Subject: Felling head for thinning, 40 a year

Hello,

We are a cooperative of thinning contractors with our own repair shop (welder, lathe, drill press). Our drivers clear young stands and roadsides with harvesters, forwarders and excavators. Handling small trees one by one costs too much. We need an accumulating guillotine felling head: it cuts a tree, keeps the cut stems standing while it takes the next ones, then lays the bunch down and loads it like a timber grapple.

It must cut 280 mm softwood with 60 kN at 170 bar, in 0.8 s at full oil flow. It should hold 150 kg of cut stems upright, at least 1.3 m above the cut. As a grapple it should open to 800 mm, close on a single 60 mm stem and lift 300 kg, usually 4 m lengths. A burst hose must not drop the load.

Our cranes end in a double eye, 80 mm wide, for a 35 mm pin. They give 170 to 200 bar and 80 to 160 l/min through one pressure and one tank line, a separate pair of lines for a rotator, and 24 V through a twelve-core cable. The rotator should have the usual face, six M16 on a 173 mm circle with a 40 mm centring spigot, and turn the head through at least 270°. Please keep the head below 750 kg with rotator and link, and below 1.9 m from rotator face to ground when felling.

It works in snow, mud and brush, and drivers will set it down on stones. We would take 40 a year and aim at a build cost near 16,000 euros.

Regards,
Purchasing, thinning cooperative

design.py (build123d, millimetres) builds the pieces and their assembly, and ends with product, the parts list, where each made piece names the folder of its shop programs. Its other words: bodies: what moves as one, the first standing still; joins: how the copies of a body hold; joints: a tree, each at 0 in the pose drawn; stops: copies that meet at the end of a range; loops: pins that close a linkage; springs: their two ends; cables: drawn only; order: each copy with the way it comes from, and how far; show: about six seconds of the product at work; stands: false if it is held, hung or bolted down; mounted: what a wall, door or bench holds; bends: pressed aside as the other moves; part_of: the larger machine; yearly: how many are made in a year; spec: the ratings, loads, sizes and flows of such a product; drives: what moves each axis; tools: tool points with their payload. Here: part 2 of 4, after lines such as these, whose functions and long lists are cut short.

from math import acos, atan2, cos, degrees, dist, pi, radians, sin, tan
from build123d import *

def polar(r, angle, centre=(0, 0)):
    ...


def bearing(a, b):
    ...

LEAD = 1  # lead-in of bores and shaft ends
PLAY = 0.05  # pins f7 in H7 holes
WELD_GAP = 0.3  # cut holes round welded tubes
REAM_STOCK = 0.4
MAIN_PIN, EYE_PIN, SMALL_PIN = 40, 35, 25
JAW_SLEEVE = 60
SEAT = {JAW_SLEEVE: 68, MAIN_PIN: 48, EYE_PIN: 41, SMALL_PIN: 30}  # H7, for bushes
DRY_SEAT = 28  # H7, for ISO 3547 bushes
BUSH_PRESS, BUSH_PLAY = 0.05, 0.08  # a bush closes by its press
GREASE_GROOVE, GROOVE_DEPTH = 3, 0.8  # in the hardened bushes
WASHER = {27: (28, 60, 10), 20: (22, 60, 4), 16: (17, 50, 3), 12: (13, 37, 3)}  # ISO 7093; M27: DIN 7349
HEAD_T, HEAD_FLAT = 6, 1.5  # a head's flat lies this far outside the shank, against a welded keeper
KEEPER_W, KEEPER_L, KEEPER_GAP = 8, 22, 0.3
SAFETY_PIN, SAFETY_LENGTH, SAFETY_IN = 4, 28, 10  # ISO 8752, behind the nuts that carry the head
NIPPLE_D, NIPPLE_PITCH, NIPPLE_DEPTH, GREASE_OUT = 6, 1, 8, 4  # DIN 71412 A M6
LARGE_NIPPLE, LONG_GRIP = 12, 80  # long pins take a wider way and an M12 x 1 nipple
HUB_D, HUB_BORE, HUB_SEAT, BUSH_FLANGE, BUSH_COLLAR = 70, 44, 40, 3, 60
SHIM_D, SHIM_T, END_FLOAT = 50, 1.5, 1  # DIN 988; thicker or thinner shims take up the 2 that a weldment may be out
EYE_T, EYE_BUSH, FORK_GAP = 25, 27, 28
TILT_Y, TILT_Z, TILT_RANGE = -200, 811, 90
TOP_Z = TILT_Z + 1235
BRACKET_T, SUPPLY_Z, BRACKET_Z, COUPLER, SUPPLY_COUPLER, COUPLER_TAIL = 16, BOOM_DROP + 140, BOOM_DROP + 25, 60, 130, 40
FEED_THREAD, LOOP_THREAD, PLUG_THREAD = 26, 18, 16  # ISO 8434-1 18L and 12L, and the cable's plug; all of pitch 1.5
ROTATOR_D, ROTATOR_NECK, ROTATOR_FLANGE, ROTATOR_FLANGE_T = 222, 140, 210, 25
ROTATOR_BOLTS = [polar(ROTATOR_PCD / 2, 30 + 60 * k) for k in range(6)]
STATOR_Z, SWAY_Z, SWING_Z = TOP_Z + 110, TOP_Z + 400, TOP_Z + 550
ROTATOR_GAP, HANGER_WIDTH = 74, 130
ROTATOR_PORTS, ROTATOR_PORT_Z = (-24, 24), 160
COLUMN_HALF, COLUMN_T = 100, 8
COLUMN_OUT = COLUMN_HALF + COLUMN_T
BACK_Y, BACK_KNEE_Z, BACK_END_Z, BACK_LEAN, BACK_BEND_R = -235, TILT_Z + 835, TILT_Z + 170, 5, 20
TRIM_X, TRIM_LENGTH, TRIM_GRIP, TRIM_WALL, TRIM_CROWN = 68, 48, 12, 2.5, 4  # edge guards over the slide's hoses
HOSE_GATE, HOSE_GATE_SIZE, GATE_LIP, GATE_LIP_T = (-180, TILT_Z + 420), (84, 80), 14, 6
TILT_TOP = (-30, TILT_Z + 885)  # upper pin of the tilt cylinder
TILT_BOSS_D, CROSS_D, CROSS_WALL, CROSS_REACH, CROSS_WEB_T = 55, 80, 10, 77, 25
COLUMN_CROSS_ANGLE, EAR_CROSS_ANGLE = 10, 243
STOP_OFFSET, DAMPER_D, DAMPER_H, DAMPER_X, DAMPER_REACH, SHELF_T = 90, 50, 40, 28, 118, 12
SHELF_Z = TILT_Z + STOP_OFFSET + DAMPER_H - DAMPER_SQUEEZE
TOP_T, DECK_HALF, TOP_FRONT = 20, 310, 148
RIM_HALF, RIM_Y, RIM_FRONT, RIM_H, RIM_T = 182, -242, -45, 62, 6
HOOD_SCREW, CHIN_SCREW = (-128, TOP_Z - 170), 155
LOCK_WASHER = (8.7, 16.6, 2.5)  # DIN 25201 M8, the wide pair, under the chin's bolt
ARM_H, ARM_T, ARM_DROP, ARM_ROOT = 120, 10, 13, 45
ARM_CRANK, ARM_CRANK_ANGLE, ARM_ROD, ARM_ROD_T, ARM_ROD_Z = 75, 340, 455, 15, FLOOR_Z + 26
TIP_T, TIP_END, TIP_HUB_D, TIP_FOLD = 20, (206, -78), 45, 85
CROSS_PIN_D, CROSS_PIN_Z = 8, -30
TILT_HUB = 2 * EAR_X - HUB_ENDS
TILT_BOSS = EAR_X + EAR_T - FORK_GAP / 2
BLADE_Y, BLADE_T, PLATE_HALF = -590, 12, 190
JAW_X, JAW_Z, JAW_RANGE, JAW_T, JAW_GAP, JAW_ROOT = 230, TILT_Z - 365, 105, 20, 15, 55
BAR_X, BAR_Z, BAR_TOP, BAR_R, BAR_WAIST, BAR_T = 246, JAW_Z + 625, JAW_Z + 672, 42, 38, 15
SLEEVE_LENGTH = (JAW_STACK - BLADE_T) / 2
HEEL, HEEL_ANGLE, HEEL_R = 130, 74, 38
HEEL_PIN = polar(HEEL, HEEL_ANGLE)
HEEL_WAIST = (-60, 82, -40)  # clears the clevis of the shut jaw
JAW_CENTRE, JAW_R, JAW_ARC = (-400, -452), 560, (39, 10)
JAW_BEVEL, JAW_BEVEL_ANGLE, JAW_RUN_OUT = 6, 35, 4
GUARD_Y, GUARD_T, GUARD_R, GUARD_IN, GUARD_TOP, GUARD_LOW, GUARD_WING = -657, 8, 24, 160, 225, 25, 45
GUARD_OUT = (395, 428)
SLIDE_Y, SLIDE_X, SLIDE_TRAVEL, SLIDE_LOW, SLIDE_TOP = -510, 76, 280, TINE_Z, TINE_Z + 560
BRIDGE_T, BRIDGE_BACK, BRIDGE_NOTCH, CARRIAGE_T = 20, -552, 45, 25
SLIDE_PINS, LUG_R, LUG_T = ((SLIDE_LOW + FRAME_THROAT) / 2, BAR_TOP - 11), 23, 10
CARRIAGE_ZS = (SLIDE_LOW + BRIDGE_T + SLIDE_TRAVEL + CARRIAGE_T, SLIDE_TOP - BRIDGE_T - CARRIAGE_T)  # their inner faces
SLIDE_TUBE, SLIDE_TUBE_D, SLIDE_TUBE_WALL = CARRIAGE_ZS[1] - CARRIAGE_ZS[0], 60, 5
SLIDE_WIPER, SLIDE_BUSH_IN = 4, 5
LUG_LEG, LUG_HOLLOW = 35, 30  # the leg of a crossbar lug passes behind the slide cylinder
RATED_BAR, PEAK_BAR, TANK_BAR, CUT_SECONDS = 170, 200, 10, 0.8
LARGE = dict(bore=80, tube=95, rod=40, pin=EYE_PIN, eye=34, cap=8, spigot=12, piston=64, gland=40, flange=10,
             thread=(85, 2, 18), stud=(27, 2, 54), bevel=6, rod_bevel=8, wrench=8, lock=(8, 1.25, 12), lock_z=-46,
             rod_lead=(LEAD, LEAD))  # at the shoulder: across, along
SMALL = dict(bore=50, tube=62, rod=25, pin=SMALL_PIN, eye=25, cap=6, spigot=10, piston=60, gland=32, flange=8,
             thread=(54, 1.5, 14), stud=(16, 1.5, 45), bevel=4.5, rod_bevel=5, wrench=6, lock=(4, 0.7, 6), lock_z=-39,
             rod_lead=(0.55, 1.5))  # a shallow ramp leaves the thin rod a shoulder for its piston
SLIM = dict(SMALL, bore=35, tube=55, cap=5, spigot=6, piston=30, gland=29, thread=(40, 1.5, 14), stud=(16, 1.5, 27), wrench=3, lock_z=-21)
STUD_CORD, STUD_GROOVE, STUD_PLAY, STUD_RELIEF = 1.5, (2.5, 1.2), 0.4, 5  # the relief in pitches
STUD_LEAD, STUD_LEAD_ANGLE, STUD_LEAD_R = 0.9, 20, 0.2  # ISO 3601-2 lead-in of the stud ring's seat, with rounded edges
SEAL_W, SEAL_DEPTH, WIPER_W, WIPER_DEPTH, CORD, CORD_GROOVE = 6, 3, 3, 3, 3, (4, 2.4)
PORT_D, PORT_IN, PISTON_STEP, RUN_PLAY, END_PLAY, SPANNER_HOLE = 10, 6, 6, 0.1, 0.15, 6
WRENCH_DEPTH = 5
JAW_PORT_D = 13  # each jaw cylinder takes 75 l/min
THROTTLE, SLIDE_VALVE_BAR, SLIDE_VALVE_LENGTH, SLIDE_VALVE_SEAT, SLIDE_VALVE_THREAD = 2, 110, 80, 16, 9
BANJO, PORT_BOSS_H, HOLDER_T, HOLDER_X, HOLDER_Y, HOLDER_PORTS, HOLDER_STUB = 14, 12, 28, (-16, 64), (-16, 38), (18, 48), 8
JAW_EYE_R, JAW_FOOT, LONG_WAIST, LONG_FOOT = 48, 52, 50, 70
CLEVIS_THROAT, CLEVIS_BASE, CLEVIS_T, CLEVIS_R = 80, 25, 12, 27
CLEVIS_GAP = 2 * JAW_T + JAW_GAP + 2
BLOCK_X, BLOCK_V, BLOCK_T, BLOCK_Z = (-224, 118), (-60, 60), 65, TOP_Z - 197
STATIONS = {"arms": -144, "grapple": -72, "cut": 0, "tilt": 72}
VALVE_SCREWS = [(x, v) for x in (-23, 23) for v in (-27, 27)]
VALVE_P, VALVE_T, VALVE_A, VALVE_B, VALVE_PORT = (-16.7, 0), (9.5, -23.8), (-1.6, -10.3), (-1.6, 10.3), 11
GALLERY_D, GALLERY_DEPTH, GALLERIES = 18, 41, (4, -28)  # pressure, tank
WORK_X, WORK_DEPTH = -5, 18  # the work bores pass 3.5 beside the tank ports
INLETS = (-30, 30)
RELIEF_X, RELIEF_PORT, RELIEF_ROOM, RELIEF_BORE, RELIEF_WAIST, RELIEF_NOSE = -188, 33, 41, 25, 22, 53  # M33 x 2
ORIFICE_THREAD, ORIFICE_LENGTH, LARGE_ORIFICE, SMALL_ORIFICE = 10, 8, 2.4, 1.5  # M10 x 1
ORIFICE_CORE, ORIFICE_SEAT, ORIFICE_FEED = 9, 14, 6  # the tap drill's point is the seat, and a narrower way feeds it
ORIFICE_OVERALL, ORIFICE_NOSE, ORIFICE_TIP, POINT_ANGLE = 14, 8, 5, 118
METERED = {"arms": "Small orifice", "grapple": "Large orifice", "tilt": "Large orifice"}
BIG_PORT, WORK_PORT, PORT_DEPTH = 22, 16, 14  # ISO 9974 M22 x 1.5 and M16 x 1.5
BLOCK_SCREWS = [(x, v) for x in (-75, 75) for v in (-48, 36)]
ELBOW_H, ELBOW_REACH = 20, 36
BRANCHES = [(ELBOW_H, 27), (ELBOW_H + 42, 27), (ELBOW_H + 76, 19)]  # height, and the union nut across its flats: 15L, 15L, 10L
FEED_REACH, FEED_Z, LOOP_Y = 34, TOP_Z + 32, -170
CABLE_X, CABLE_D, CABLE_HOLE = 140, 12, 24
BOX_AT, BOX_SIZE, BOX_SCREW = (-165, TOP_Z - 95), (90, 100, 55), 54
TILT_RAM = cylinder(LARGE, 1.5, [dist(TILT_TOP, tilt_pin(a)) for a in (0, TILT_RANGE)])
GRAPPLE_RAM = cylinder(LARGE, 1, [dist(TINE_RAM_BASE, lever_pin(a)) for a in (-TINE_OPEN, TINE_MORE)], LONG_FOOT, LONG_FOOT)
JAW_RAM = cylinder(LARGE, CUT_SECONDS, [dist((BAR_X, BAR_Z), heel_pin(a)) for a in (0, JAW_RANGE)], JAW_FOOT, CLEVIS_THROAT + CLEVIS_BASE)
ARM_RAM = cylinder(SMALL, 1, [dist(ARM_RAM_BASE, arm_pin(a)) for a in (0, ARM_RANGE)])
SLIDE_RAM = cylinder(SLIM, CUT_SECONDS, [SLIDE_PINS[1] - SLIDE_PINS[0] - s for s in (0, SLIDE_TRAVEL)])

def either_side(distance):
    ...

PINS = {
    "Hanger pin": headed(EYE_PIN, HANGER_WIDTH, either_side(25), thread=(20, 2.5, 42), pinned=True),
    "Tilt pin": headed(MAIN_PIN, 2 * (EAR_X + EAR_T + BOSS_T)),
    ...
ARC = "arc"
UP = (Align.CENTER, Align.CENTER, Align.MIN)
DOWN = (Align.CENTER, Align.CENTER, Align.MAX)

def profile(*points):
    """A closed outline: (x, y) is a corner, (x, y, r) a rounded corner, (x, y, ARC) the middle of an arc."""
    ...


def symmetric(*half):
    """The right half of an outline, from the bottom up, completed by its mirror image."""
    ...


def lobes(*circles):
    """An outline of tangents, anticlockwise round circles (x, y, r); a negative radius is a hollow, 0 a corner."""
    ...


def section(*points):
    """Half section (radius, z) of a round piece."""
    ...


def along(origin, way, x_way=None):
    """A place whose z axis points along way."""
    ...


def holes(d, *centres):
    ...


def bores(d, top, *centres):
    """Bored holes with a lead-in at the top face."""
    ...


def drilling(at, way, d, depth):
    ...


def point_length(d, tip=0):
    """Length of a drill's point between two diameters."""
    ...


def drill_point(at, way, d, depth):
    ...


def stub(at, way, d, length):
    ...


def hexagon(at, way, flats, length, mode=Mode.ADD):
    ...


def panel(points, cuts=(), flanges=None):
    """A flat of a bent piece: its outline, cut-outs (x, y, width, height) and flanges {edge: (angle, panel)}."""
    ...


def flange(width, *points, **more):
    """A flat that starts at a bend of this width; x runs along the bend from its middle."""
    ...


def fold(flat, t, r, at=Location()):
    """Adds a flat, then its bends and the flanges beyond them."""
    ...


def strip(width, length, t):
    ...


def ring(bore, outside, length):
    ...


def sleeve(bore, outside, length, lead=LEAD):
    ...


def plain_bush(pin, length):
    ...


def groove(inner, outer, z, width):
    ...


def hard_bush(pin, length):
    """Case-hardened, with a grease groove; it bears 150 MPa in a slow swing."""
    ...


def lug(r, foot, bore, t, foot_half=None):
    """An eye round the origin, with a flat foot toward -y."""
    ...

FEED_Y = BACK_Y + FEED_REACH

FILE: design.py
def make_slide_tube():
    """Joins the two carriages round a slide bar, and holds the grease for both bushes."""
    with BuildPart() as part:
        add(ring(SLIDE_TUBE_D - 2 * SLIDE_TUBE_WALL, SLIDE_TUBE_D, SLIDE_TUBE))
        drilling((SLIDE_TUBE_D / 2, 0, SLIDE_TUBE / 2), (-1, 0, 0), NIPPLE_D, SLIDE_TUBE_D / 2)
    return part.part


def make_crossbar_lug():
    """Its leg runs down the plate and stands on the upper carriage, so that the slide cylinder does not twist the crossbar."""
    bar, plate = BLADE_Y + FORK_GAP / 2 + BAR_T - SLIDE_Y, BLADE_Y + BLADE_T / 2 - SLIDE_Y
    top, foot = BAR_TOP - SLIDE_PINS[1], CARRIAGE_ZS[1] + CARRIAGE_T - SLIDE_PINS[1]
    under, front = top - BAR_WAIST - WELD_GAP, plate + LUG_LEG
    with BuildPart() as part:
        extrude(lobes((0, 0, LUG_R), (-LUG_R - LUG_HOLLOW, front + LUG_HOLLOW, -LUG_HOLLOW), (foot, front, 0), (foot, plate, 0),
                      (under, plate, 0), (under, bar, 0), (top, bar, 0)), LUG_T)
        bores(SMALL_PIN, LUG_T, (0, 0))
    return part.part


def guard_flats(side):
    """In the felling position the head is set down on its two guards."""
    inner, leg = GUARD_IN + GUARD_T + GUARD_R, BLADE_Y - BLADE_T / 2 - GUARD_Y - GUARD_T - GUARD_R
    top, low, height = (GUARD_OUT[0], GUARD_TOP), (GUARD_OUT[1], GUARD_LOW - 4), GUARD_TOP - GUARD_LOW
    slant = dist(top, low)
    face = [low, top, (inner, GUARD_TOP), (inner, GUARD_LOW), (JAW_X - 32, GUARD_LOW), (JAW_X, 40, ARC), (JAW_X + 35, 20),
            (340, -116, 12), (368, -112, 10), (392, 4, 24)]
    foot = flange(height, (height / 2, leg), (-height / 2, leg))
    wing = flange(slant, (slant / 2, GUARD_WING, 8), (-slant / 2, GUARD_WING, 8))
    if side < 0:
        face, wing, foot = [(-p[0], *p[1:]) for p in face[3::-1] + face[:3:-1]], foot, wing
    return panel(face, flanges={0: (-90, wing), 2: (-90, foot)})


def make_right_guard():
    with BuildPart() as part:
        fold(guard_flats(1), GUARD_T, GUARD_R)
    return part.part


def make_left_guard():
    with BuildPart() as part:
        fold(guard_flats(1), GUARD_T, GUARD_R)
        mirror(about=Plane.YZ, mode=Mode.REPLACE)
    return part.part


def make_jaw():
    root, tip = (polar(JAW_R, a, JAW_CENTRE) for a in JAW_ARC)
    slope = tan(radians(JAW_BEVEL_ANGLE))
    start = Pos(JAW_CENTRE) * Rot(0, 0, JAW_ARC[0]) * Pos(JAW_R, 0, JAW_T - JAW_BEVEL)
    with BuildPart() as part:
        with BuildSketch():
            add(lobes((0, 0, JAW_ROOT), (*HEEL_PIN, HEEL_R), HEEL_WAIST))
            add(profile(polar(JAW_ROOT - 1, 228), root, (*polar(JAW_R, sum(JAW_ARC) / 2, JAW_CENTRE), ARC), tip, (168, -372, ARC),
                        (187, -357), (194, -215, ARC), (150, -70), polar(HEEL_R - 1, 20, HEEL_PIN)))
        extrude(amount=JAW_T)
        # The auxiliary edge: a bevel on the side away from the blade
        revolve(start * section((-1, -slope), ((JAW_BEVEL + 1) / slope, JAW_BEVEL + 1), (-1, JAW_BEVEL + 1)),
                Axis((*JAW_CENTRE, 0), (0, 0, -1)), JAW_ARC[0] - JAW_ARC[1] + JAW_RUN_OUT, mode=Mode.SUBTRACT)
        bores(SEAT[JAW_SLEEVE], JAW_T, (0, 0))
        bores(SEAT[EYE_PIN], JAW_T, HEEL_PIN)
    return part.part


CHEEK_CORNER, NOSE_R = (100, 12, 16), 14


def make_jaw_cheek():
    """The short side of a jaw: it leaves room for the other jaw's point."""
    with BuildPart() as part:
        extrude(lobes((0, 0, JAW_ROOT - 5), CHEEK_CORNER, (*HEEL_PIN, HEEL_R), HEEL_WAIST), JAW_T)
        bores(SEAT[JAW_SLEEVE], JAW_T, (0, 0))
        bores(SEAT[EYE_PIN], JAW_T, HEEL_PIN)
    return part.part


def make_jaw_spacer():
    """Its nose stops the open jaw against the edge of the blade."""
    with BuildPart() as part:
        extrude(lobes(CHEEK_CORNER, (*HEEL_PIN, HEEL_R), (PLATE_HALF - JAW_X + NOSE_R, HEEL_PIN[1], NOSE_R), (15, 78, -20)), JAW_GAP)
        bores(SEAT[EYE_PIN], JAW_GAP, HEEL_PIN)
    return part.part


def make_jaw_sleeve():
    """Clamped against the blade's face, it is the journal of one side of a jaw, and passes its grease."""
    with BuildPart() as part:
        add(sleeve(MAIN_PIN, JAW_SLEEVE - PLAY, SLEEVE_LENGTH, LEAD / 2))
        groove(MAIN_PIN - 1, MAIN_PIN + 2 * GROOVE_DEPTH, SLEEVE_LENGTH / 2 - GREASE_GROOVE, 2 * GREASE_GROOVE)
        drilling((JAW_SLEEVE / 2, 0, SLEEVE_LENGTH / 2), (-1, 0, 0), GREASE_OUT, JAW_SLEEVE / 2)
    return part.part


# Cylinders

def port_heights(ram):
    return ram["spigot"] + PORT_IN, ram["barrel"] - ram["gland"] - PORT_IN


def barrel(ram, port=PORT_D):
    """Honed tube: a weld groove at its cap; a thread for the gland, a relief and a ramp for the seals at its mouth."""
    d, pitch, length = ram["thread"]
    top, relief, outside = ram["barrel"], ram["barrel"] - length - 2 * pitch, ram["tube"] / 2
    with BuildPart() as part:
        revolve(section((ram["bore"] / 2, 0), (outside - ram["bevel"], 0), (outside, ram["bevel"]), (outside, top), (d / 2, top),
                        (d / 2, relief), (ram["bore"] / 2 + 0.8, relief), (ram["bore"] / 2, relief - 2)), Axis.Z)
        for z in port_heights(ram):
            drilling((outside, 0, z), (-1, 0, 0), port, outside)
    return part.part


def rod(ram):
    """Chromed bar; the piston screws onto its stud, against the shoulder at z = 0. The weld of its eye fills a groove, flush."""
    d, _, length = ram["stud"]
    with BuildPart() as part:
        Cylinder(ram["rod"] / 2, ram["shank"], align=UP)
        chamfer(part.edges().sort_by(Axis.Z)[-1], ram["rod_bevel"])
        chamfer(part.edges().sort_by(Axis.Z)[0], *ram["rod_lead"], reference=part.faces().sort_by(Axis.Z)[0])
        Cylinder(d / 2, length, align=DOWN)
        chamfer(part.edges().sort_by(Axis.Z)[0], 1.5)
    return part.part


def cap(size):
    with BuildPart() as part:
        Cylinder(size["tube"] / 2, size["cap"], align=UP)
        Cylinder((size["bore"] - WELD_GAP) / 2, size["cap"] + size["spigot"], align=UP)
        ends = part.edges().filter_by(GeomType.CIRCLE).sort_by(Axis.Z)
        chamfer([ends[0], ends[-1]], LEAD)
    return part.part


def wrench_holes(size):
    return [(0, y, -size["piston"]) for y in either_side((size["bore"] - 2 * SEAL_DEPTH + size["stud"][0]) / 4)]


def stud_seat(size):
    """Radii of the stud ring's seat in the piston, and of the mouth of its lead-in."""
    seat = size["stud"][0] / 2 + STUD_GROOVE[1]
    return seat, seat + STUD_LEAD * tan(radians(STUD_LEAD_ANGLE))


def piston(size):
    """Stepped at both ends, so that it leaves the ports open at the ends of its stroke. A pin wrench tightens it, a set screw locks it."""
    bore, length, (stud, pitch, _) = size["bore"], size["piston"], size["stud"]
    seat, mouth = stud_seat(size)
    with BuildPart() as part:
        Cylinder((bore - RUN_PLAY) / 2, length, align=DOWN)
        for z in (-length, -PISTON_STEP):
            groove(bore - 2 * SEAL_DEPTH, bore, z, PISTON_STEP)
        groove(bore - 2 * SEAL_DEPTH, bore, -(length + SEAL_W) / 2, SEAL_W)
        CounterBoreHole(stud / 2, (stud + STUD_PLAY) / 2, STUD_RELIEF * pitch)
        # An O-ring seals the thread; the lead-in squeezes it as the piston is screwed home
        revolve(section((stud / 2, -STUD_GROOVE[0]), (seat, -STUD_GROOVE[0]), (seat, -STUD_LEAD, STUD_LEAD_R), (mouth, 0, STUD_LEAD_R),
                        (mouth + LEAD, 0), (stud / 2, LEAD)), Axis.Z, mode=Mode.SUBTRACT)
        drilling((bore / 2, 0, size["lock_z"]), (-1, 0, 0), size["lock"][0], bore / 2)
        for at in wrench_holes(size):
            drilling(at, (0, 0, 1), size["wrench"], WRENCH_DEPTH)
    return part.part


ROD_SEAL_Z, WIPER_IN, CORD_IN = -14, 2, 4


def spanner_holes(size):
    return [(side * (size["tube"] / 2 - 6.5), 0, size["flange"]) for side in (-1, 1)]


def gland(size):
    d, _, length = size["thread"]
    pilot, inside, top = (size["bore"] - RUN_PLAY) / 2, (size["rod"] + RUN_PLAY) / 2, size["flange"]
    with BuildPart() as part:
        revolve(section((inside, -size["gland"]), (pilot - LEAD, -size["gland"]), (pilot, LEAD - size["gland"]), (pilot, -length),
                        (d / 2 - 1.5, -length), (d / 2, 1.5 - length), (d / 2, 0), (size["tube"] / 2, 0),
                        (size["tube"] / 2, top - LEAD), (size["tube"] / 2 - LEAD, top), (inside, top)), Axis.Z)
        groove(d - 3, d + 1, -4, 4)  # thread relief
        groove(size["bore"] - 2 * CORD_GROOVE[1], size["bore"], CORD_IN - size["gland"], CORD_GROOVE[0])
        groove(size["rod"], size["rod"] + 2 * SEAL_DEPTH, ROD_SEAL_Z, SEAL_W)
        groove(size["rod"], size["rod"] + 2 * WIPER_DEPTH, top - WIPER_IN - WIPER_W, WIPER_W)
        for at in spanner_holes(size):
            drilling(at, (0, 0, -1), SPANNER_HOLE, 5)
    return part.part


def make_tilt_barrel():
    return barrel(TILT_RAM)


def make_grapple_barrel():
    return barrel(GRAPPLE_RAM)


def make_jaw_barrel():
    return barrel(JAW_RAM, JAW_PORT_D)


def make_arm_barrel():
    return barrel(ARM_RAM)


def make_slide_barrel():
    return barrel(SLIDE_RAM)


def make_tilt_rod():
    return rod(TILT_RAM)


def make_grapple_rod():
    return rod(GRAPPLE_RAM)


def make_jaw_rod():
    return rod(JAW_RAM)


def make_arm_rod():
    return rod(ARM_RAM)


def make_slide_rod():
    return rod(SLIDE_RAM)


def make_large_cap():
    return cap(LARGE)


def make_small_cap():
    return cap(SMALL)


def make_slim_cap():
    return cap(SLIM)


def make_large_piston():
    return piston(LARGE)


def make_small_piston():
    return piston(SMALL)


def make_slim_piston():
    return piston(SLIM)


def make_large_gland():
    return gland(LARGE)


def make_small_gland():
    return gland(SMALL)


def make_slim_gland():
    return gland(SLIM)


def make_large_eye():
    return lug(LARGE["eye"], LARGE["eye"], SEAT[EYE_PIN], EYE_T, 24)


def make_small_eye():
    return lug(SMALL["eye"], SMALL["eye"], SEAT[SMALL_PIN], EYE_T, 18)


def make_long_eye():
    """Its neck passes the hub of the shut tine, and keeps the rod out of the fork."""
    half = LARGE["rod"] / 2
    with BuildPart() as part:
        extrude(lobes((0, 0, LARGE["eye"]), (-half, -LONG_WAIST, 0), (-half, -LONG_FOOT, 0), (half, -LONG_FOOT, 0),
                      (half, -LONG_WAIST, 0)), EYE_T)
        bores(SEAT[EYE_PIN], EYE_T, (0, 0))
    return part.part


def make_top_eye():
    return lug(JAW_EYE_R, JAW_FOOT, SEAT[EYE_PIN], EYE_T, 38)


def make_clevis_base():
    return strip(2 * CLEVIS_R, CLEVIS_GAP, CLEVIS_BASE)


def make_clevis_cheek():
    return lug(CLEVIS_R + 6, CLEVIS_THROAT + CLEVIS_BASE, EYE_PIN, CLEVIS_T, CLEVIS_R)


# Pins: the origin lies under the head

def pin_end(pin):
    return -pin["shank"] - pin["thread"][2]


def grease_way(pin):
    """Mouth, direction and depth of the drilling from the nipple to the farthest outlet."""
    z, way = (pin["head_t"], -1) if pin["nipple_end"] == "head" else (pin_end(pin), 1)
    return (0, 0, z), (0, 0, way), abs(z + pin["grip"] / 2) + max(pin["greased"]) + GREASE_OUT


def headed_pin(pin):
    stud, head, top, shank = pin["thread"][0] / 2, pin["head"] / 2, pin["head_t"], (pin["d"] - PLAY) / 2
    shoulder, end = -pin["shank"], pin_end(pin)
    with BuildPart() as part:
        revolve(section((0, end), (stud - 1.5, end), (stud, end + 1.5), (stud, shoulder), (shank - LEAD, shoulder),
                        (shank, shoulder + LEAD), (shank, 0), (head, 0), (head, top - LEAD), (head - LEAD, top), (0, top)), Axis.Z)
        with Locations(*((side * (pin["flat"] + head / 2), 0, 0) for side in pin["flats"])):
            Box(head, 2 * head, top, align=UP, mode=Mode.SUBTRACT)
        if pin["greased"]:
            mouth, way, depth = grease_way(pin)
            drilling(mouth, way, pin["nipple"], NIPPLE_DEPTH)
            drilling(mouth, way, pin["nipple"] - NIPPLE_PITCH, depth)
        for z in pin["greased"]:
            drilling((pin["d"] / 2, 0, -pin["grip"] / 2 - z), (-1, 0, 0), GREASE_OUT, pin["d"] / 2)
        if pin["pinned"]:
            drilling((stud, 0, end + SAFETY_IN), (-1, 0, 0), SAFETY_PIN, 2 * stud)
    return part.part


def make_pin_keeper():
    """Welded beside the flat of a pin's head, it holds the pin against the nut's torque and in work."""
    return strip(KEEPER_L, KEEPER_W, HEAD_T)


def make_hanger_pin():
    return headed_pin(PINS["Hanger pin"])


def make_tilt_pin():
    return headed_pin(PINS["Tilt pin"])


def make_tilt_cylinder_pin():
    return headed_pin(PINS["Tilt cylinder pin"])


def make_tine_pin():
    return headed_pin(PINS["Tine pin"])


def make_lever_pin():
    return headed_pin(PINS["Lever pin"])


def make_eye_pin():
    return headed_pin(PINS["Eye pin"])


def make_jaw_pin():
    return headed_pin(PINS["Jaw pin"])


def make_heel_pin():
    return headed_pin(PINS["Heel pin"])


def make_arm_pin():
    return headed_pin(PINS["Arm pin"])


def make_small_eye_pin():
    return headed_pin(PINS["Small eye pin"])


def make_crank_pin():
    return headed_pin(PINS["Crank pin"])


# Bushes: bronze, and hardened steel where an 80 cylinder or the whole head bears on them

def make_flanged_bush():
    with BuildPart() as part:
        add(Pos(0, 0, BUSH_FLANGE - HUB_SEAT) * plain_bush(MAIN_PIN, HUB_SEAT))
        add(ring(HUB_BORE, BUSH_COLLAR, BUSH_FLANGE))
    return part.part


def make_slide_bush():
    return plain_bush(MAIN_PIN, CARRIAGE_T)


def make_jaw_bush():
    return hard_bush(JAW_SLEEVE, JAW_T + 1)


def make_eye_bush():
    return hard_bush(EYE_PIN, EYE_BUSH)


def make_small_eye_bush():
    return plain_bush(SMALL_PIN, EYE_BUSH)


# Valve block: z = 0 lies on the column's back, the valves sit on the far face

def manifold_holes():
    """Each drilling: mouth, direction, drill, depth, and its thread (size, pitch, depth) if it has one."""
    gallery, work, down, up = BLOCK_T - GALLERY_DEPTH, BLOCK_T - WORK_DEPTH, (0, 0, -1), (0, 0, 1)
    big, rows = (BIG_PORT, 1.5, PORT_DEPTH), []
    for v, inlet in zip(GALLERIES, INLETS):  # pressure and tank galleries
        rows += [((BLOCK_X[0], v, gallery), (1, 0, 0), GALLERY_D, BLOCK_X[1] - BLOCK_X[0], None)]
        rows += [((x, v, gallery), (way, 0, 0), BIG_PORT - 1.5, PORT_DEPTH + 4, big) for x, way in zip(BLOCK_X, (1, -1))]
        rows += [((inlet, v, 0), up, BIG_PORT - 1.5, gallery, big)]
    mouth = (RELIEF_X, BLOCK_V[0], gallery)  # the relief valve bridges them beyond the last station, so that no return passes it
    rows += [(mouth, (0, 1, 0), RELIEF_PORT - 2, RELIEF_ROOM, (RELIEF_PORT, 2, PORT_DEPTH + 2)),
             (mouth, (0, 1, 0), RELIEF_BORE, GALLERIES[0] - BLOCK_V[0], None)]  # H7
    for name, station in STATIONS.items():
        port = WORK_PORT if name in METERED else BIG_PORT
        mouth = (station + VALVE_P[0], VALVE_P[1], BLOCK_T)
        if name in METERED:
            rows += [(mouth, down, ORIFICE_CORE, ORIFICE_SEAT, (ORIFICE_THREAD, 1, ORIFICE_LENGTH + 3))]
        rows += [(mouth, down, ORIFICE_FEED if name in METERED else VALVE_PORT, GALLERY_DEPTH, None),
                 ((station + VALVE_T[0], VALVE_T[1], BLOCK_T), down, VALVE_PORT, GALLERY_DEPTH, None)]
        for (x, v), face, way in zip((VALVE_A, VALVE_B), BLOCK_V, (1, -1)):
            mouth = (station + WORK_X, face, work)
            rows += [(mouth, (0, way, 0), port - 1.5, PORT_DEPTH + 4, (port, 1.5, PORT_DEPTH)),
                     (mouth, (0, way, 0), VALVE_PORT, abs(face - v) + 2, None),
                     ((station + x, v, BLOCK_T), down, VALVE_PORT, WORK_DEPTH, None)]
        rows += [((station + x, v, BLOCK_T), down, 5, 18, (6, 1, 14)) for x, v in VALVE_SCREWS]
    return rows + [((x, v, 0), up, 8.5, 22, (10, 1.5, 16)) for x, v in BLOCK_SCREWS]


def make_manifold():
    with BuildPart() as part:
        with Locations((BLOCK_X[0], BLOCK_V[0])):
            Box(BLOCK_X[1] - BLOCK_X[0], BLOCK_V[1] - BLOCK_V[0], BLOCK_T, align=Align.MIN)
        sizes = {}
        for at, way, d, depth, thread in manifold_holes():
            for size in [(d, depth)] + ([thread[::2]] if thread else []):
                sizes.setdefault(size, []).append(along(at, way) * Rot(0, 0, 40))
        for (d, depth), mouths in sizes.items():
            with Locations(*mouths):
                Cylinder(d / 2, depth, align=UP, mode=Mode.SUBTRACT)
                if d in (WORK_PORT - 1.5, BIG_PORT - 1.5, VALVE_PORT, RELIEF_BORE, RELIEF_PORT - 2, ORIFICE_CORE):  # the drill's point
                    drill_point((0, 0, 0), (0, 0, 1), d - REAM_STOCK * (d == RELIEF_BORE), depth)
    return part.part


# Bought parts: mounting sizes as sold

def make_rotator_shaft():
    with BuildPart() as part:
        Cylinder(ROTATOR_FLANGE / 2, ROTATOR_FLANGE_T, align=UP)
        chamfer(part.edges().sort_by(Axis.Z)[-1], 3)
        holes(16, *ROTATOR_BOLTS)
        Cylinder(ROTATOR_NECK / 2, STATOR_Z - TOP_Z - 0.5, align=UP)
        Cylinder(45, STATOR_Z - TOP_Z + 110, align=UP)
        Cylinder((MAIN_PIN - RUN_PLAY) / 2, 8, align=DOWN)
        chamfer(part.edges().sort_by(Axis.Z)[0], LEAD)
    return part.part


def hanger_keeper(at, way):
    """A nose under the flat of a hanger pin's head."""
    with Locations(along(at, way, (0, 0, 1)) * Pos(-PINS["Hanger pin"]["flat"] - KEEPER_GAP - KEEPER_W / 2, 0, 0)):
        Box(KEEPER_W, KEEPER_L, HEAD_T, align=UP)


def make_rotator_housing():
    """Vane motor: two rings on tie bolts round a waist, a head with the ports, and two ears."""
    r, pin = ROTATOR_D / 2, SWAY_Z - STATOR_Z
    with BuildPart() as part:
        revolve(section((45.05, 0), (r - 14, 0), (r, 12), (r, 40, 4), (r - 24, 40), (r - 24, 90), (r, 90, 4), (r, 118, 6),
                        (80, 126), (76, 200, 15), (0, 200), (0, 111), (45.05, 111)), Axis.Z)
        for k in range(10):
            stub((*polar(r - 12, 36 * k), 40), (0, 0, 1), 18, 50)
        ear = lobes((0, pin, 42), (-46, 160, 0), (46, 160, 0))
        for y in (ROTATOR_GAP / 2, -HANGER_WIDTH / 2):
            extrude(Plane.XZ.offset(y) * ear, (HANGER_WIDTH - ROTATOR_GAP) / 2)
        with Locations((0, -55, ROTATOR_PORT_Z)):
            Box(110, 56, 48)
        hexagon((*polar(70, 215), ROTATOR_PORT_Z), (*polar(1, 215), 0), 30, 22)  # the plug of a spare port
        hanger_keeper((0, -HANGER_WIDTH / 2, pin), (0, -1, 0))
        for x in ROTATOR_PORTS:
            drilling((x, -83, ROTATOR_PORT_Z), (0, 1, 0), WORK_PORT, PORT_DEPTH)
        drilling((0, -HANGER_WIDTH, pin), (0, 1, 0), EYE_PIN, 2 * HANGER_WIDTH)
    return part.part

def make_hanger_link():
    """Forged link: an eye between the rotator's ears, and a fork across it for the boom's tip."""
    rise, width = SWING_Z - SWAY_Z, HANGER_WIDTH
    with BuildPart() as part:
        extrude(Plane.XZ * lobes((0, 0, 42), (width / 2 - 20, 70, 20), (20 - width / 2, 70, 20)), ROTATOR_GAP / 2 - 0.5, both=True)
        cheek = lobes((0, rise, 42), (-30, 70, 0), (30, 70, 0))
        for x in (width / 2 - 24.5, -width / 2):
            extrude(Plane.YZ.offset(x) * cheek, 24.5)
        hanger_keeper((-width / 2, 0, rise), (-1, 0, 0))
        drilling((0, -width, 0), (0, 1, 0), SEAT[EYE_PIN], 2 * width)
        drilling((-width, 0, rise), (1, 0, 0), EYE_PIN, 2 * width)
    return part.part


VALVE_GRIP, COIL_PLUG = 30, (88, 78)


def spool_valve():
    with BuildPart() as part:
        Box(70, 104, 76, align=UP)
        chamfer(part.edges().group_by(Axis.Z)[-1], 4)
        for end in (1, -1):
            stub((0, end * 52, 36), (0, end, 0), 62, 76)
            stub((0, end * 128, 36), (0, end, 0), 36, 16)
            with Locations((0, end * (COIL_PLUG[0] - 15), COIL_PLUG[1])):
                Box(28, 30, 30)  # EN 175301-803 plug
        with Locations(*((x, v, 76) for x, v in VALVE_SCREWS)):
            CounterBoreHole(3.3, 5.75, 76 - VALVE_GRIP)
        for port in (VALVE_P, VALVE_T, VALVE_A, VALVE_B):
            drilling((*port, 0), (0, 0, 1), VALVE_PORT, 20)
    return part.part


def make_solenoid_valve():
    return spool_valve()


def make_cut_valve():
    return spool_valve()


RELIEF_PLUG = (52, 0, 50)


def make_relief_valve():
    """Pressure acts on the nose, which seals in its bore; oil leaves round the waist. Without current it is vented and stands open."""
    with BuildPart() as part:
        Cylinder(RELIEF_PORT / 2, PORT_DEPTH, align=DOWN)
        Cylinder(RELIEF_WAIST / 2, RELIEF_NOSE, align=DOWN)
        stub((0, 0, -RELIEF_NOSE), (0, 0, 1), RELIEF_BORE - RUN_PLAY, RELIEF_NOSE - RELIEF_ROOM)
        hexagon((0, 0, 0), (0, 0, 1), 38, 22)
        stub((0, 0, 22), (0, 0, 1), 44, 55)
        Cylinder(12, 89, align=UP)
        with Locations(RELIEF_PLUG):
            Box(32, 28, 30, align=(Align.MAX, Align.CENTER, Align.CENTER))  # EN 175301-803 plug
    return part.part


def set_screw(d, length):
    with BuildPart() as part:
        Cylinder(d / 2, length, align=DOWN)
        chamfer(part.edges().sort_by(Axis.Z)[0], 0.5)
        hexagon((0, 0, 0), (0, 0, -1), d / 2, 0.39 * length, Mode.SUBTRACT)
    return part.part


def orifice(bore):
    """Its coned nose tightens and seals on the seat in the valve block."""
    with BuildPart() as part:
        add(set_screw(ORIFICE_THREAD, ORIFICE_LENGTH))
        revolve(section((0, -ORIFICE_OVERALL), (ORIFICE_TIP / 2, -ORIFICE_OVERALL),
                        (ORIFICE_NOSE / 2, point_length(ORIFICE_NOSE, ORIFICE_TIP) - ORIFICE_OVERALL),
                        (ORIFICE_NOSE / 2, -ORIFICE_LENGTH), (0, -ORIFICE_LENGTH)), Axis.Z)
        Hole(bore / 2)
    return part.part


def make_large_orifice():
    return orifice(LARGE_ORIFICE)


def make_small_orifice():
    return orifice(SMALL_ORIFICE)


def make_large_set_screw():
    return set_screw(*LARGE["lock"][::2])


def make_small_set_screw():
    return set_screw(*SMALL["lock"][::2])


def make_port_boss():
    with BuildPart() as part:
        Cylinder(12, PORT_BOSS_H, align=UP)
        Cylinder((PORT_D - WELD_GAP) / 2, 4, align=DOWN)
        with Locations((0, 0, PORT_BOSS_H)):
            CounterBoreHole(3.5, BANJO / 2, PORT_BOSS_H - 2)
    return part.part


def make_holding_valve():
    """Two counterbalance cartridges in one body, on the cylinder's cap port: hoses toward -y, a pipe to the rod port toward +x."""
    with BuildPart() as part:
        with Locations((HOLDER_X[0], HOLDER_Y[0])):
            Box(HOLDER_X[1] - HOLDER_X[0], HOLDER_Y[1] - HOLDER_Y[0], HOLDER_T, align=Align.MIN)
        for x in HOLDER_PORTS:
            stub((x, HOLDER_Y[0], HOLDER_T / 2), (0, -1, 0), LOOP_THREAD, HOLDER_STUB)
            hexagon((x, HOLDER_Y[1], HOLDER_T / 2), (0, 1, 0), 22, 10)
            stub((x, HOLDER_Y[1], HOLDER_T / 2), (0, 1, 0), 14, 16)
        stub((HOLDER_X[1], 0, HOLDER_T / 2), (1, 0, 0), LOOP_THREAD, HOLDER_STUB)
        holes(BANJO + WELD_GAP, (0, 0))
    return part.part


BANJO_LENGTH = HOLDER_T + 9


def make_banjo_bolt():
    with BuildPart() as part:
        add(bolt(BANJO, BANJO_LENGTH, 19, 6))
        drilling((0, 0, -BANJO_LENGTH), (0, 0, 1), 7, BANJO_LENGTH - 9)
        drilling((BANJO / 2, 0, -HOLDER_T / 2), (-1, 0, 0), 6, BANJO)
    return part.part


def make_port_plug():
    with BuildPart() as part:
        Cylinder(BIG_PORT / 2, 12, align=DOWN)
        Cylinder(13.5, 4, align=UP)
        hexagon((0, 0, 4), (0, 0, -1), 10, 8, Mode.SUBTRACT)
    return part.part


def elbow(stud, length, body, outlets, bore):
    """Stud toward -z, and a union nut with its hose ferrule toward +x at each outlet (height, nut across its flats)."""
    with BuildPart() as part:
        Box(body, body, outlets[-1][0] + body / 2, align=UP)
        chamfer(part.edges().filter_by(Axis.Z), 3)
        Cylinder(stud / 2, length, align=DOWN)
        for z, flats in outlets:
            stub((0, 0, z), (1, 0, 0), flats - 3, ELBOW_REACH)
            hexagon((body / 2 + 2, 0, z), (1, 0, 0), flats, 10)
            drilling((0, 0, z), (1, 0, 0), min(bore - 1, flats - 11), ELBOW_REACH)
        drilling((0, 0, -length), (0, 0, 1), bore, length + outlets[-1][0] + bore / 2)
    return part.part


WELD_ELBOW_H, LONG_ELBOW_H = 14, PORT_BOSS_H + HOLDER_T / 2


def make_weld_elbow():
    return elbow(PORT_D - WELD_GAP, 4, 22, [(WELD_ELBOW_H, 22)], 7)


def make_jaw_elbow():
    """As large outside as the weld elbow, with a wider bore."""
    return elbow(JAW_PORT_D - WELD_GAP, 4, 22, [(WELD_ELBOW_H, 22)], 10)


def make_long_elbow():
    """Level with the outlet of a holding valve, so that the pipe between them is straight."""
    return elbow(PORT_D - WELD_GAP, 4, 22, [(LONG_ELBOW_H, 22)], 7)


VALVE_ELBOW_REACH = SLIDE_VALVE_SEAT + SLIDE_VALVE_THREAD


def make_valve_elbow():
    """The slide cylinder's cap-side elbow; its bare thread takes the swivel nut of the slide valve."""
    with BuildPart() as part:
        add(make_weld_elbow())
        split(bisect_by=Plane.YZ.offset(11), keep=Keep.BOTTOM)
        stub((0, 0, WELD_ELBOW_H), (1, 0, 0), LOOP_THREAD, VALVE_ELBOW_REACH)
        drilling((0, 0, -4), (0, 0, 1), 7, 4 + WELD_ELBOW_H + 3.5)
        drilling((0, 0, WELD_ELBOW_H), (1, 0, 0), 7, VALVE_ELBOW_REACH)
    return part.part


def make_slide_valve():
    """In-line relief valve with an orifice through its poppet: a swivel nut at z = 0, the hose at the far end."""
    with BuildPart() as part:
        hexagon((0, 0, 0), (0, 0, 1), 22, 15)
        Cylinder(LOOP_THREAD / 2, SLIDE_VALVE_LENGTH, align=UP)
        hexagon((0, 0, 18), (0, 0, 1), 22, SLIDE_VALVE_LENGTH - 29)
        drilling((0, 0, 0), (0, 0, 1), LOOP_THREAD, SLIDE_VALVE_THREAD)
        drilling((0, 0, 0), (0, 0, 1), 7, 25)
        drilling((0, 0, SLIDE_VALVE_LENGTH), (0, 0, -1), 7, SLIDE_VALVE_LENGTH - 31)
        Hole(THROTTLE / 2)
    return part.part


def make_work_elbow():
    return elbow(WORK_PORT, 12, 22, [(ELBOW_H, 22)], 10)


def make_triple_elbow():
    return elbow(BIG_PORT, 12, 27, BRANCHES, 14)


def make_inlet_elbow():
    return elbow(BIG_PORT, 9, 30, [(FEED_REACH, 32)], 16)


def bulkhead(d, body, tail):
    """Elbow inside the rim, pointing to +x, with a threaded tail through the rim toward +z."""
    inside = FEED_Y - RIM_Y - RIM_T
    with BuildPart() as part:
        Box(body, body, inside + body / 2, align=DOWN)
        chamfer(part.edges().filter_by(Axis.Z), 3)
        stub((0, 0, -inside), (1, 0, 0), body - 4, 28)
        Cylinder(d / 2, tail, align=UP)
        drilling((0, 0, tail), (0, 0, -1), d - 8, tail + inside + d / 2 - 4)
        drilling((0, 0, -inside), (1, 0, 0), d - 9, 28)
    return part.part


FEED_TAIL, LOOP_TAIL = 95, 45


def make_feed_bulkhead():
    return bulkhead(FEED_THREAD, 34, FEED_TAIL)


def make_loop_bulkhead():
    return bulkhead(LOOP_THREAD, 25, LOOP_TAIL)


def nut(d, flats, height, collar=0):
    with BuildPart() as part:
        hexagon((0, 0, 0), (0, 0, 1), flats, height)
        bevel = flats * 0.08
        revolve(section((0, 0), (flats / 2 - 0.1, 0), (flats * 0.6, bevel), (flats * 0.6, height - bevel), (flats / 2 - 0.1, height),
                        (0, height)), Axis.Z, mode=Mode.INTERSECT)
        if collar:
            with Locations((0, 0, height)):
                Cone(flats * 0.47, flats * 0.4, collar, align=UP)
        Hole(d / 2)
    return part.part


def make_feed_nut():
    return nut(FEED_THREAD, 36, 10)


def make_loop_nut():
    return nut(LOOP_THREAD, 24, 8)


def make_locknut_m27():
    return nut(27, 41, 22, 5)


def make_locknut_m20():
    return nut(20, 30, 18, 6)


def make_locknut_m12():
    return nut(12, 18, 10.8, 3.6)


def coupler(d, length, tail):
    """Both halves, coupled; the tail goes through the bracket and takes the crane's hose."""
    with BuildPart() as part:
        Cylinder(d / 2 - 3, length, align=UP)
        hexagon((0, 0, 14), (0, 0, 1), d - 4, length / 6)
        stub((0, 0, length / 2), (0, 0, 1), d, length * 0.4)
        stub((0, 0, length), (0, 0, 1), tail, COUPLER_TAIL)
    return part.part


def make_hose_coupler():
    return coupler(32, COUPLER, LOOP_THREAD)


def make_supply_coupler():
    return coupler(46, SUPPLY_COUPLER, FEED_THREAD)


SUPPLY_HOSE, HOSE_APART, CLAMP_LENGTH, CLAMP_OFF = 30, 22.5, 40, 12


def make_hose_clamp():
    """Two shells and a screw tie the supply hoses and the cable together at each end of their wrap."""
    with BuildPart() as part:
        with BuildSketch():
            RectangleRounded(2 * HOSE_APART + SUPPLY_HOSE + 10, SUPPLY_HOSE + 12, 6)
        extrude(amount=CLAMP_LENGTH)
        holes(SUPPLY_HOSE, (-HOSE_APART, 0), (HOSE_APART, 0))
        holes(CABLE_D, (0, 0))
        for side in (-1, 1):
            hexagon((0, side * (SUPPLY_HOSE / 2 + 6), CLAMP_LENGTH / 2), (0, side, 0), 13, 5)
    return part.part


WRAP_D, WRAP_T, WRAP_R, WRAP_PITCH, WRAP_SLIT = 78, 1.5, 92, 46, 9
WRAP_START, WRAP_APEX, WRAP_END = Vector(45, -575, TOP_Z - 140), Vector(300, -610, TOP_Z - 880), Vector(305, -180, TOP_Z + 35)
WRAP_LEGS = [end - WRAP_APEX for end in (WRAP_START, WRAP_END)]
WRAP_SPREAD = WRAP_LEGS[0].get_angle(WRAP_LEGS[1]) / 2
WRAP_RUNS = [round(leg.length - WRAP_R / tan(radians(WRAP_SPREAD))) for leg in WRAP_LEGS]


def wrap_leg(side):
    """Where a leg of the hose loop leaves its bend; the bend's centre is the origin."""
    return along(polar(side * WRAP_R, -side * WRAP_SPREAD), (*polar(1, 90 - side * WRAP_SPREAD), 0), Z)


def make_hose_wrap():
    with BuildPart() as part:
        with BuildSketch(Plane(wrap_leg(-1))):
            Circle(WRAP_D / 2)
            Circle(WRAP_D / 2 - WRAP_T, mode=Mode.SUBTRACT)
        revolve(axis=Axis.Z, revolution_arc=180 - 2 * WRAP_SPREAD)
        slits = [Rot(0, 0, angle) * wrap_leg(-1) for angle in range(15, 150, 30)]
        for side, run in zip((-1, 1), WRAP_RUNS):
            add(wrap_leg(side) * ring(WRAP_D - 2 * WRAP_T, WRAP_D, run))
            slits += [wrap_leg(side) * Pos(0, 0, z) * Rot(8, 0, 0) for z in range(WRAP_PITCH // 2, run - 20, WRAP_PITCH)]
        with Locations(*(slit * Pos(-5, 0, 0) for slit in slits)):
            Box(WRAP_D + 4, WRAP_D + 4, WRAP_SLIT, mode=Mode.SUBTRACT)
    return part.part


def make_cable_plug():
    with BuildPart() as part:
        Cone(8, 13, 25, align=UP)
        stub((0, 0, 25), (0, 0, 1), 28, COUPLER - 25)
        stub((0, 0, COUPLER), (0, 0, 1), PLUG_THREAD, BRACKET_T + 8)
    return part.part


def make_junction_box():
    with BuildPart() as part:
        Box(*BOX_SIZE, align=UP)
        fillet(part.edges().filter_by(Axis.Z), 6)
        Box(2 * BOX_SCREW + 16, 30, 4, align=UP)
        holes(6.6, (-BOX_SCREW, 0), (BOX_SCREW, 0))
        hexagon((0, BOX_SIZE[1] / 2, CABLE_X - COLUMN_OUT), (0, 1, 0), 22, 16)
        hexagon((0, -BOX_SIZE[1] / 2, CABLE_X - COLUMN_OUT), (0, -1, 0), 14, 12)
        for v, z in BOX_GLANDS:
            hexagon((-BOX_SIZE[0] / 2, v, z), (-1, 0, 0), 14, 12)
    return part.part


BOX_GLANDS = [(v, z) for v in (36, 18, -18, -36) for z in (18, 40)]


def make_grommet():
    with BuildPart() as part:
        add(ring(CABLE_D + 4, CABLE_HOLE, TOP_T))
        for z in (-2, TOP_T):
            add(Pos(0, 0, z) * ring(CABLE_D + 4, CABLE_HOLE + 3, 2))
    return part.part


def make_edge_guard():
    """Its steel core clips onto the edge of a plate."""
    slot, outside = COLUMN_T / 2, COLUMN_T / 2 + TRIM_WALL
    with BuildPart() as part:
        extrude(profile(*symmetric((outside, -TRIM_CROWN, 5), (outside, TRIM_GRIP), (slot, TRIM_GRIP), (slot, 0))), TRIM_LENGTH / 2, both=True)
    return part.part


def make_damper():
    with BuildPart() as part:
        Cylinder(DAMPER_D / 2, DAMPER_H, align=UP)
        fillet(part.edges().sort_by(Axis.Z)[-1], 6)
        Cylinder(5, SHELF_T, align=DOWN)
    return part.part


def cone_nipple(d):
    with BuildPart() as part:
        revolve(section((0, -5), (d / 2, -5), (d / 2, 3), (2, 4), (2, 5.5), (3.2, 7), (3.2, 8), (1.8, 10), (0, 10)), Axis.Z)
        hexagon((0, 0, 0), (0, 0, 1), d + 2, 3)
    return part.part


def make_grease_nipple():
    return cone_nipple(NIPPLE_D)


def make_large_nipple():
    return cone_nipple(LARGE_NIPPLE)


def make_crank_bush():
    return sleeve(SMALL_PIN, DRY_SEAT + BUSH_PRESS, ARM_ROD_T, 0.4)


def make_tip_bush():
    return sleeve(SMALL_PIN, DRY_SEAT + BUSH_PRESS, ARM_T, 0.4)


def lip_ring(seat, lip, width):
    """A seal that sits on one diameter and presses its lip 0.5 into the other."""
    lip, heel = lip / 2 + (0.5 if lip > seat else -0.5), (seat + 3 * lip) / 8
    with BuildPart() as part:
        revolve(section((seat / 2, 0.3), (heel, 0.3), (lip, width * 0.4), (lip, width * 0.6),
                        (heel, width - 0.3), (seat / 2, width - 0.3)), Axis.Z)
    return part.part


def o_ring(bore, cord):
    with BuildPart() as part:
        Torus((bore + cord) / 2, cord / 2)
    return part.part


def make_large_piston_seal():
    return lip_ring(LARGE["bore"] - 2 * SEAL_DEPTH, LARGE["bore"], SEAL_W)


def make_large_rod_seal():
    return lip_ring(LARGE["rod"] + 2 * SEAL_DEPTH, LARGE["rod"], SEAL_W)


def make_large_wiper():
    return lip_ring(LARGE["rod"] + 2 * WIPER_DEPTH, LARGE["rod"], WIPER_W)


def make_large_o_ring():
    return o_ring(LARGE["bore"] - 5, CORD)


def make_large_stud_ring():
    return o_ring(LARGE["stud"][0], STUD_CORD)


def make_small_piston_seal():
    return lip_ring(SMALL["bore"] - 2 * SEAL_DEPTH, SMALL["bore"], SEAL_W)


def make_small_rod_seal():
    return lip_ring(SMALL["rod"] + 2 * SEAL_DEPTH, SMALL["rod"], SEAL_W)


def make_small_wiper():
    return lip_ring(SMALL["rod"] + 2 * WIPER_DEPTH, SMALL["rod"], WIPER_W)


def make_small_o_ring():
    return o_ring(SMALL["bore"] - 5, CORD)


def make_small_stud_ring():
    return o_ring(SMALL["stud"][0], STUD_CORD)


def make_slide_wiper():
    return lip_ring(SEAT[MAIN_PIN], MAIN_PIN, SLIDE_WIPER)


def make_slim_piston_seal():
    return lip_ring(SLIM["bore"] - 2 * SEAL_DEPTH, SLIM["bore"], SEAL_W)


def make_slim_o_ring():
    return o_ring(SLIM["bore"] - 5, CORD)


def bolt(d, length, flats, head):
    with BuildPart() as part:
        hexagon((0, 0, 0), (0, 0, 1), flats, head)
        Cylinder(d / 2, length, align=DOWN)
        chamfer(part.edges().sort_by(Axis.Z)[0], 0.6)
    return part.part


def cap_screw(length):
    with BuildPart() as part:
        Cylinder(5, 6, align=UP)
        Cylinder(3, length, align=DOWN)
        hexagon((0, 0, 6), (0, 0, -1), 5, 3.3, Mode.SUBTRACT)
    return part.part


def make_rotator_bolt():
    return bolt(16, 45, 24, 10)


def make_bar_bolt():
    return bolt(16, 30, 24, 10)


def make_bolt_m10():
    return bolt(10, 20, 16, 6.4)


def make_chin_bolt():
    return bolt(8, 16, 13, 5.3)


def make_valve_screw():
    return cap_screw(40)


def make_box_screw():
    return cap_screw(12)


def make_rotator_washer():
    return ring(17, 30, 3)


def make_chin_lock_washer():
    return ring(*LOCK_WASHER)


def make_shim():
    return ring(MAIN_PIN + 0.2, SHIM_D, SHIM_T)


def make_washer_m27():
    return ring(*WASHER[27])


def make_washer_m20():
    return ring(*WASHER[20])


def make_washer_m16():
    return ring(*WASHER[16])


def make_washer_m12():
    return ring(*WASHER[12])


def make_cross_pin():
    return ring(5, CROSS_PIN_D, TIP_HUB_D)


def make_safety_pin():
    return ring(2.4, SAFETY_PIN, SAFETY_LENGTH)


# Layout: where each copy stands, what it moves with, what joins it, and the way it comes in

X, Y, Z = Vector(1, 0, 0), Vector(0, 1, 0), Vector(0, 0, 1)
PROUD = Pos(0, 0, (EYE_T - EYE_BUSH) / 2)
places, copies, benches, bodies = {}, {}, {}, {"boom": []}
joins, joints, loops, stops, springs, drives = [], [], [], [], [], []


def numbers(vector):
    return [round(v, 5) for v in Vector(vector)]


def sideways(x, y, z):
    """A plate drawn in side view, thick toward +x."""
    return along((x, y, z), X, Y)


def crosswise(x, y, z, side=1):
    """A plate drawn in rear view, thick toward -y; side -1 turns it round."""
    return along((x, y, z), -side * Y, side * X)


class Bench:
    """A sub-assembly, built in the frame at."""

    def __init__(self, name, body, at=Location()):
        self.name, self.body, self.at, self.steps, self.shims = name, body, at, [], []

    def step(self, what, way, travel, then=(), **more):
        if way is not None:
            way = Plane(self.at * along((0, 0, 0), way)).z_dir
            more |= {"path": [numbers(way * travel), *then]} if then else {"from": numbers(way), "travel": round(travel)}
        self.steps.append({"put": [what], **more})

    def put(self, piece, place=Location(), way=None, travel=60, body=None, weld=(), press=(), **more):
        places.setdefault(piece, []).append(self.at * place)
        name = f"{piece}-{len(places[piece])}"
        copies[name], benches[name] = (body or self.body, self.at * place), self
        bodies.setdefault(body or self.body, []).append(name)
        joins.extend([name, other, kind] for kind, others in (("weld", weld), ("press", press)) for other in others)  # MAG welds
        self.step(name, way, travel, **more)
        return name

    def push(self, piece, place, travel=40, **more):
        """Puts a piece in along its own axis."""
        return self.put(piece, place, Plane(place).z_dir, travel, **more)

    def take(self, other, way=None, travel=0, **more):
        self.steps.append({"group": other.name, "steps": other.steps})
        self.step("@" + other.name, way, travel, **more)

    def keeper(self, lug, place):
        """Welds a keeper to a lug of this weldment; it follows the lug, from the same side."""
        name = Bench(self.name, copies[lug][0]).put("Pin keeper", place, weld=[lug])
        k = [step.get("put") for step in self.steps].index([lug])
        self.steps.insert(k + 1, self.steps[k] | {"put": [name]})

    def pin(self, piece, centre, way, flat, lug=None, body=None, nut_from=None, lift=0, then=()):
        """A headed pin from the side way, with its washer, locknut and grease nipple. Its flat looks toward a keeper on the lug."""
        pin = PINS[piece]
        size, _, length = pin["thread"]
        head, tail = (along(Vector(centre) + w * pin["grip"] / 2, w, flat) for w in (way, -way))
        if lug:
            benches[lug].keeper(lug, self.at * head * Pos(pin["flat"] + KEEPER_GAP, 0, 0) * Rot(0, 0, -90))
        nuts = [(f"Washer M{size}", tail), (f"Locknut M{size}", tail * Pos(0, 0, WASHER[size][2]))]
        for name, place in nuts if nut_from else ():
            self.put(name, place, nut_from, 60, body)
        axle = self.push(piece, head, pin["grip"] + length + 2 + lift, body=body, then=then)
        for name, place in () if nut_from else nuts:
            self.push(name, place, length + 2, body=body, then=then)
        if pin["pinned"]:
            self.push("Safety pin", head * along((-SAFETY_LENGTH / 2, 0, pin_end(pin) + SAFETY_IN), X), body=body, press=[axle])
        if pin["greased"]:
            mouth, inward, _ = grease_way(pin)
            self.push("Large nipple" if pin["nipple"] == LARGE_NIPPLE else "Grease nipple", head * along(mouth, -Vector(inward)),
                      8 + 40 * bool(then), body=body, then=then)
        return axle

    def bush(self, tube, place, length, nipple_z):
        """Presses a flanged bush into each end of a hub."""
        for end in (Z, -Z):
            self.push("Flanged bush", place * along(end * length / 2, end), press=[tube])
            self.shims.append(self.at * place * along(end * (length / 2 + BUSH_FLANGE), end))
        self.push("Grease nipple", place * along((HUB_D / 2, 0, nipple_z), X), 8)

    def shim(self, weldment, way):
        """Once a weldment's hub stands in its fork, the gap is measured and a shim slid in at each end; the pin follows."""
        for place in weldment.shims:
            self.put("Shim", self.at.inverse() * place, way, 2 * SHIM_D, weldment.body)


def joint(name, on, moves, at, axis, span=None, kind="hinge", **more):
    limits = {"range": [round(v, 2) for v in span]} if span else {}
    joints.append({"name": name, "type": kind, "on": on, "moves": moves, "at": numbers(at), "axis": numbers(axis), **limits, **more})


def ram(name, kind, size, base, head, axis, ports, nipples=None):
    """Builds the cylinder of a joint between two pins. Its ports face ports; nipples are the angles of its hoses from the rod's way.
    Without them it carries a holding valve, which takes both hoses."""
    driven = next(j for j in joints if j["name"] == name)
    on, moves = driven["on"], driven["moves"]
    base, head = Vector(base), Vector(head)
    length, way = (head - base).length, (head - base).normalized()
    at = along(base, way, axis.cross(way))
    word = {LARGE["bore"]: "Large", SMALL["bore"]: "Small", SLIM["bore"]: "Slim"}[size["bore"]]
    rod_word, bush = ("Large", "Eye bush") if word == "Large" else ("Small", "Small eye bush")
    mouth_z = size["foot"] + size["cap"] + size["barrel"]
    shoulder, out = length - size["head"] - size["shank"], length - size["shut"]

    case = Bench(f"{name} cylinder", f"{name} barrel", at)
    facing = Plane(at).to_local_coords(base + ports)
    tube_at = Pos(0, 0, mouth_z - size["barrel"]) * Rot(0, 0, bearing((0, 0), (facing.X, facing.Y)))
    tube = case.put(f"{kind} barrel", tube_at)
    end = case.put(f"{word} cap", Pos(0, 0, size["foot"]), -Z, weld=[tube])
    eye_at = along(-Y * EYE_T / 2, Y, X)
    eye_piece = {"Jaw": "Top eye", "Grapple": "Long eye"}.get(kind, f"{rod_word} eye")
    eye = case.put(eye_piece, eye_at, -Z, weld=[end])
    mouths = [tube_at * along((size["tube"] / 2, 0, z), X, Z) for z in port_heights(size)]
    fittings = {"Slide": ("Valve elbow", "Weld elbow"), "Jaw": ("Jaw elbow", "Jaw elbow")}.get(kind, ("Port boss", "Long elbow"))
    elbows = [case.push(fitting, mouth * Rot(0, 0, angle), weld=[tube]) for fitting, mouth, angle in zip(fittings, mouths, nipples or (0, 180))]
    case.push(bush, eye_at * PROUD, press=[eye])

    lid = Bench(f"{name} gland", case.body, at * Pos(0, 0, mouth_z))
    guide = lid.put(f"{word} gland")
    lid.put(f"{rod_word} rod seal", Pos(0, 0, ROD_SEAL_Z), Z)
    lid.put(f"{rod_word} wiper", Pos(0, 0, size["flange"] - WIPER_IN - WIPER_W), Z)
    lid.put(f"{word} O ring", Pos(0, 0, CORD_IN + CORD_GROOVE[0] / 2 - size["gland"]), -Z)

    plunger = Bench(f"{name} piston", f"{name} rod", at * Pos(0, 0, shoulder))
    disc = plunger.put(f"{word} piston")
    seal = plunger.put(f"{word} piston seal", Pos(0, 0, -(size["piston"] + SEAL_W) / 2), -Z)

    inner = Bench(f"{name} piston rod", plunger.body, at)
    bar = inner.put(f"{kind} rod", Pos(0, 0, shoulder))
    if kind == "Jaw":
        block = inner.put("Clevis base", Pos(0, -CLEVIS_GAP / 2, length - size["head"]), Z, weld=[bar])
        case.cheeks = [inner.push("Clevis cheek", crosswise(0, -side * CLEVIS_GAP / 2, length, side), weld=[block]) for side in (1, -1)]
    else:
        eye_at = crosswise(0, EYE_T / 2, length)
        inner.push(bush, eye_at * PROUD, press=[inner.put(eye_piece, eye_at, Z, weld=[bar])])
    inner.take(lid, -Z, size["barrel"] + 40)
    inner.put(f"{rod_word} stud ring", Pos(0, 0, shoulder - (STUD_LEAD + STUD_GROOVE[0]) / 2), -Z)
    inner.take(plunger, -Z, size["stud"][2] + 5)
    inner.push(f"{rod_word} set screw", along((size["stud"][0] / 2 + size["lock"][2], 0, shoulder + size["lock_z"]), X))
    case.take(inner, Z, size["barrel"] + 10)
    if not nipples:
        case.valve = case.push("Holding valve", mouths[0] * Pos(0, 0, PORT_BOSS_H))
        case.push("Banjo bolt", mouths[0] * Pos(0, 0, PORT_BOSS_H + HOLDER_T))
    if kind == "Slide":
        case.valve = case.push("Slide valve", mouths[0] * along((SLIDE_VALVE_SEAT, 0, WELD_ELBOW_H), X, Y), 20)

    joint(f"{name} barrel swing", on, case.body, base, axis)
    joint(f"{name} stroke", case.body, inner.body, base, way, (-out, size["stroke"] - out), "slide")
    for ended in [joints[-1]] + [driven] * (kind in ("Tilt", "Arm", "Grapple")):
        stops.extend({"joint": ended["name"], "at": s, "between": [disc, other]} for s, other in zip(ended["range"], (end, guide)))
    if min(out, size["stroke"] - out) > 1:
        driven["holds_by"] = [seal, tube]  # what holds it is the oil between this seal and the holding valve
    area = pi / 4 * (size["bore"] ** 2 - size["rod"] ** 2 * (kind == "Slide"))  # the slide cylinder works by pulling
    drives.append({"joint": name if kind == "Slide" else f"{name} stroke", "by": [tube, disc], "rated": round(area * RATED_BAR / 10, -2),
                   "peak": round(area * PEAK_BAR / 10, -2), "speed": round(size["stroke"] / size["seconds"])})
    loops.append({"between": [inner.body, moves], "at": numbers(head), "axis": numbers(axis)})
    case.elbows, case.tube, case.size = elbows, tube, size
    return case


def brace_bosses(bench, piece, half, pin, angle, walls, then):
    """Ties the last two tilt bosses to a cross tube between two walls."""
    at, way, count = sideways(0, *pin) * Rot(0, 0, angle), Vector(0, *polar(1, angle)), len(places["Tilt boss"])
    webs = [bench.put("Boss web", at * Pos(0, 0, x), way, 30, weld=[f"Tilt boss-{k}"])
            for x, k in ((-FORK_GAP / 2 - CROSS_WEB_T - 2, count - 1), (FORK_GAP / 2 + 2, count))]
    bench.put(piece, at * Pos(CROSS_REACH, 0, -half), way, 40, weld=[*webs, *walls], then=then)


# The column: a tapered box with the accumulator's frame on top
column = Bench("column weldment", "column")
back = column.put("Column back", crosswise(0, BACK_Y + COLUMN_T, BACK_KNEE_Z))
sides = [column.put("Column side", sideways(x, TILT_Y, TILT_Z), X * x, weld=[back]) for x in (-COLUMN_OUT, COLUMN_HALF)]
tilt_hub_at = along((0, TILT_Y, TILT_Z), X, Y - Z)
tilt_hub = column.put("Tilt hub", tilt_hub_at, X, TILT_HUB + 5, weld=sides)
shelf = column.put("Damper shelf", Pos(0, TILT_Y, SHELF_Z), Y, weld=sides)
for side, plate in zip((-1, 1), sides):
    column.push("Tilt boss", along((side * FORK_GAP / 2, *TILT_TOP), side * X), TILT_BOSS, weld=[plate])
    column.push("Hood standoff", along((side * COLUMN_OUT, *HOOD_SCREW), side * X), weld=[plate])
    lip_z = HOSE_GATE[1] + HOSE_GATE_SIZE[1] / 2 + 2
    column.put("Gate lip", Pos(side * COLUMN_OUT, HOSE_GATE[0], lip_z) * Rot(0, 0, -side * 90), side * X, weld=[plate])
brace_bosses(column, "Column tube", COLUMN_HALF, TILT_TOP, COLUMN_CROSS_ANGLE, sides, [[0, 200, 0]])
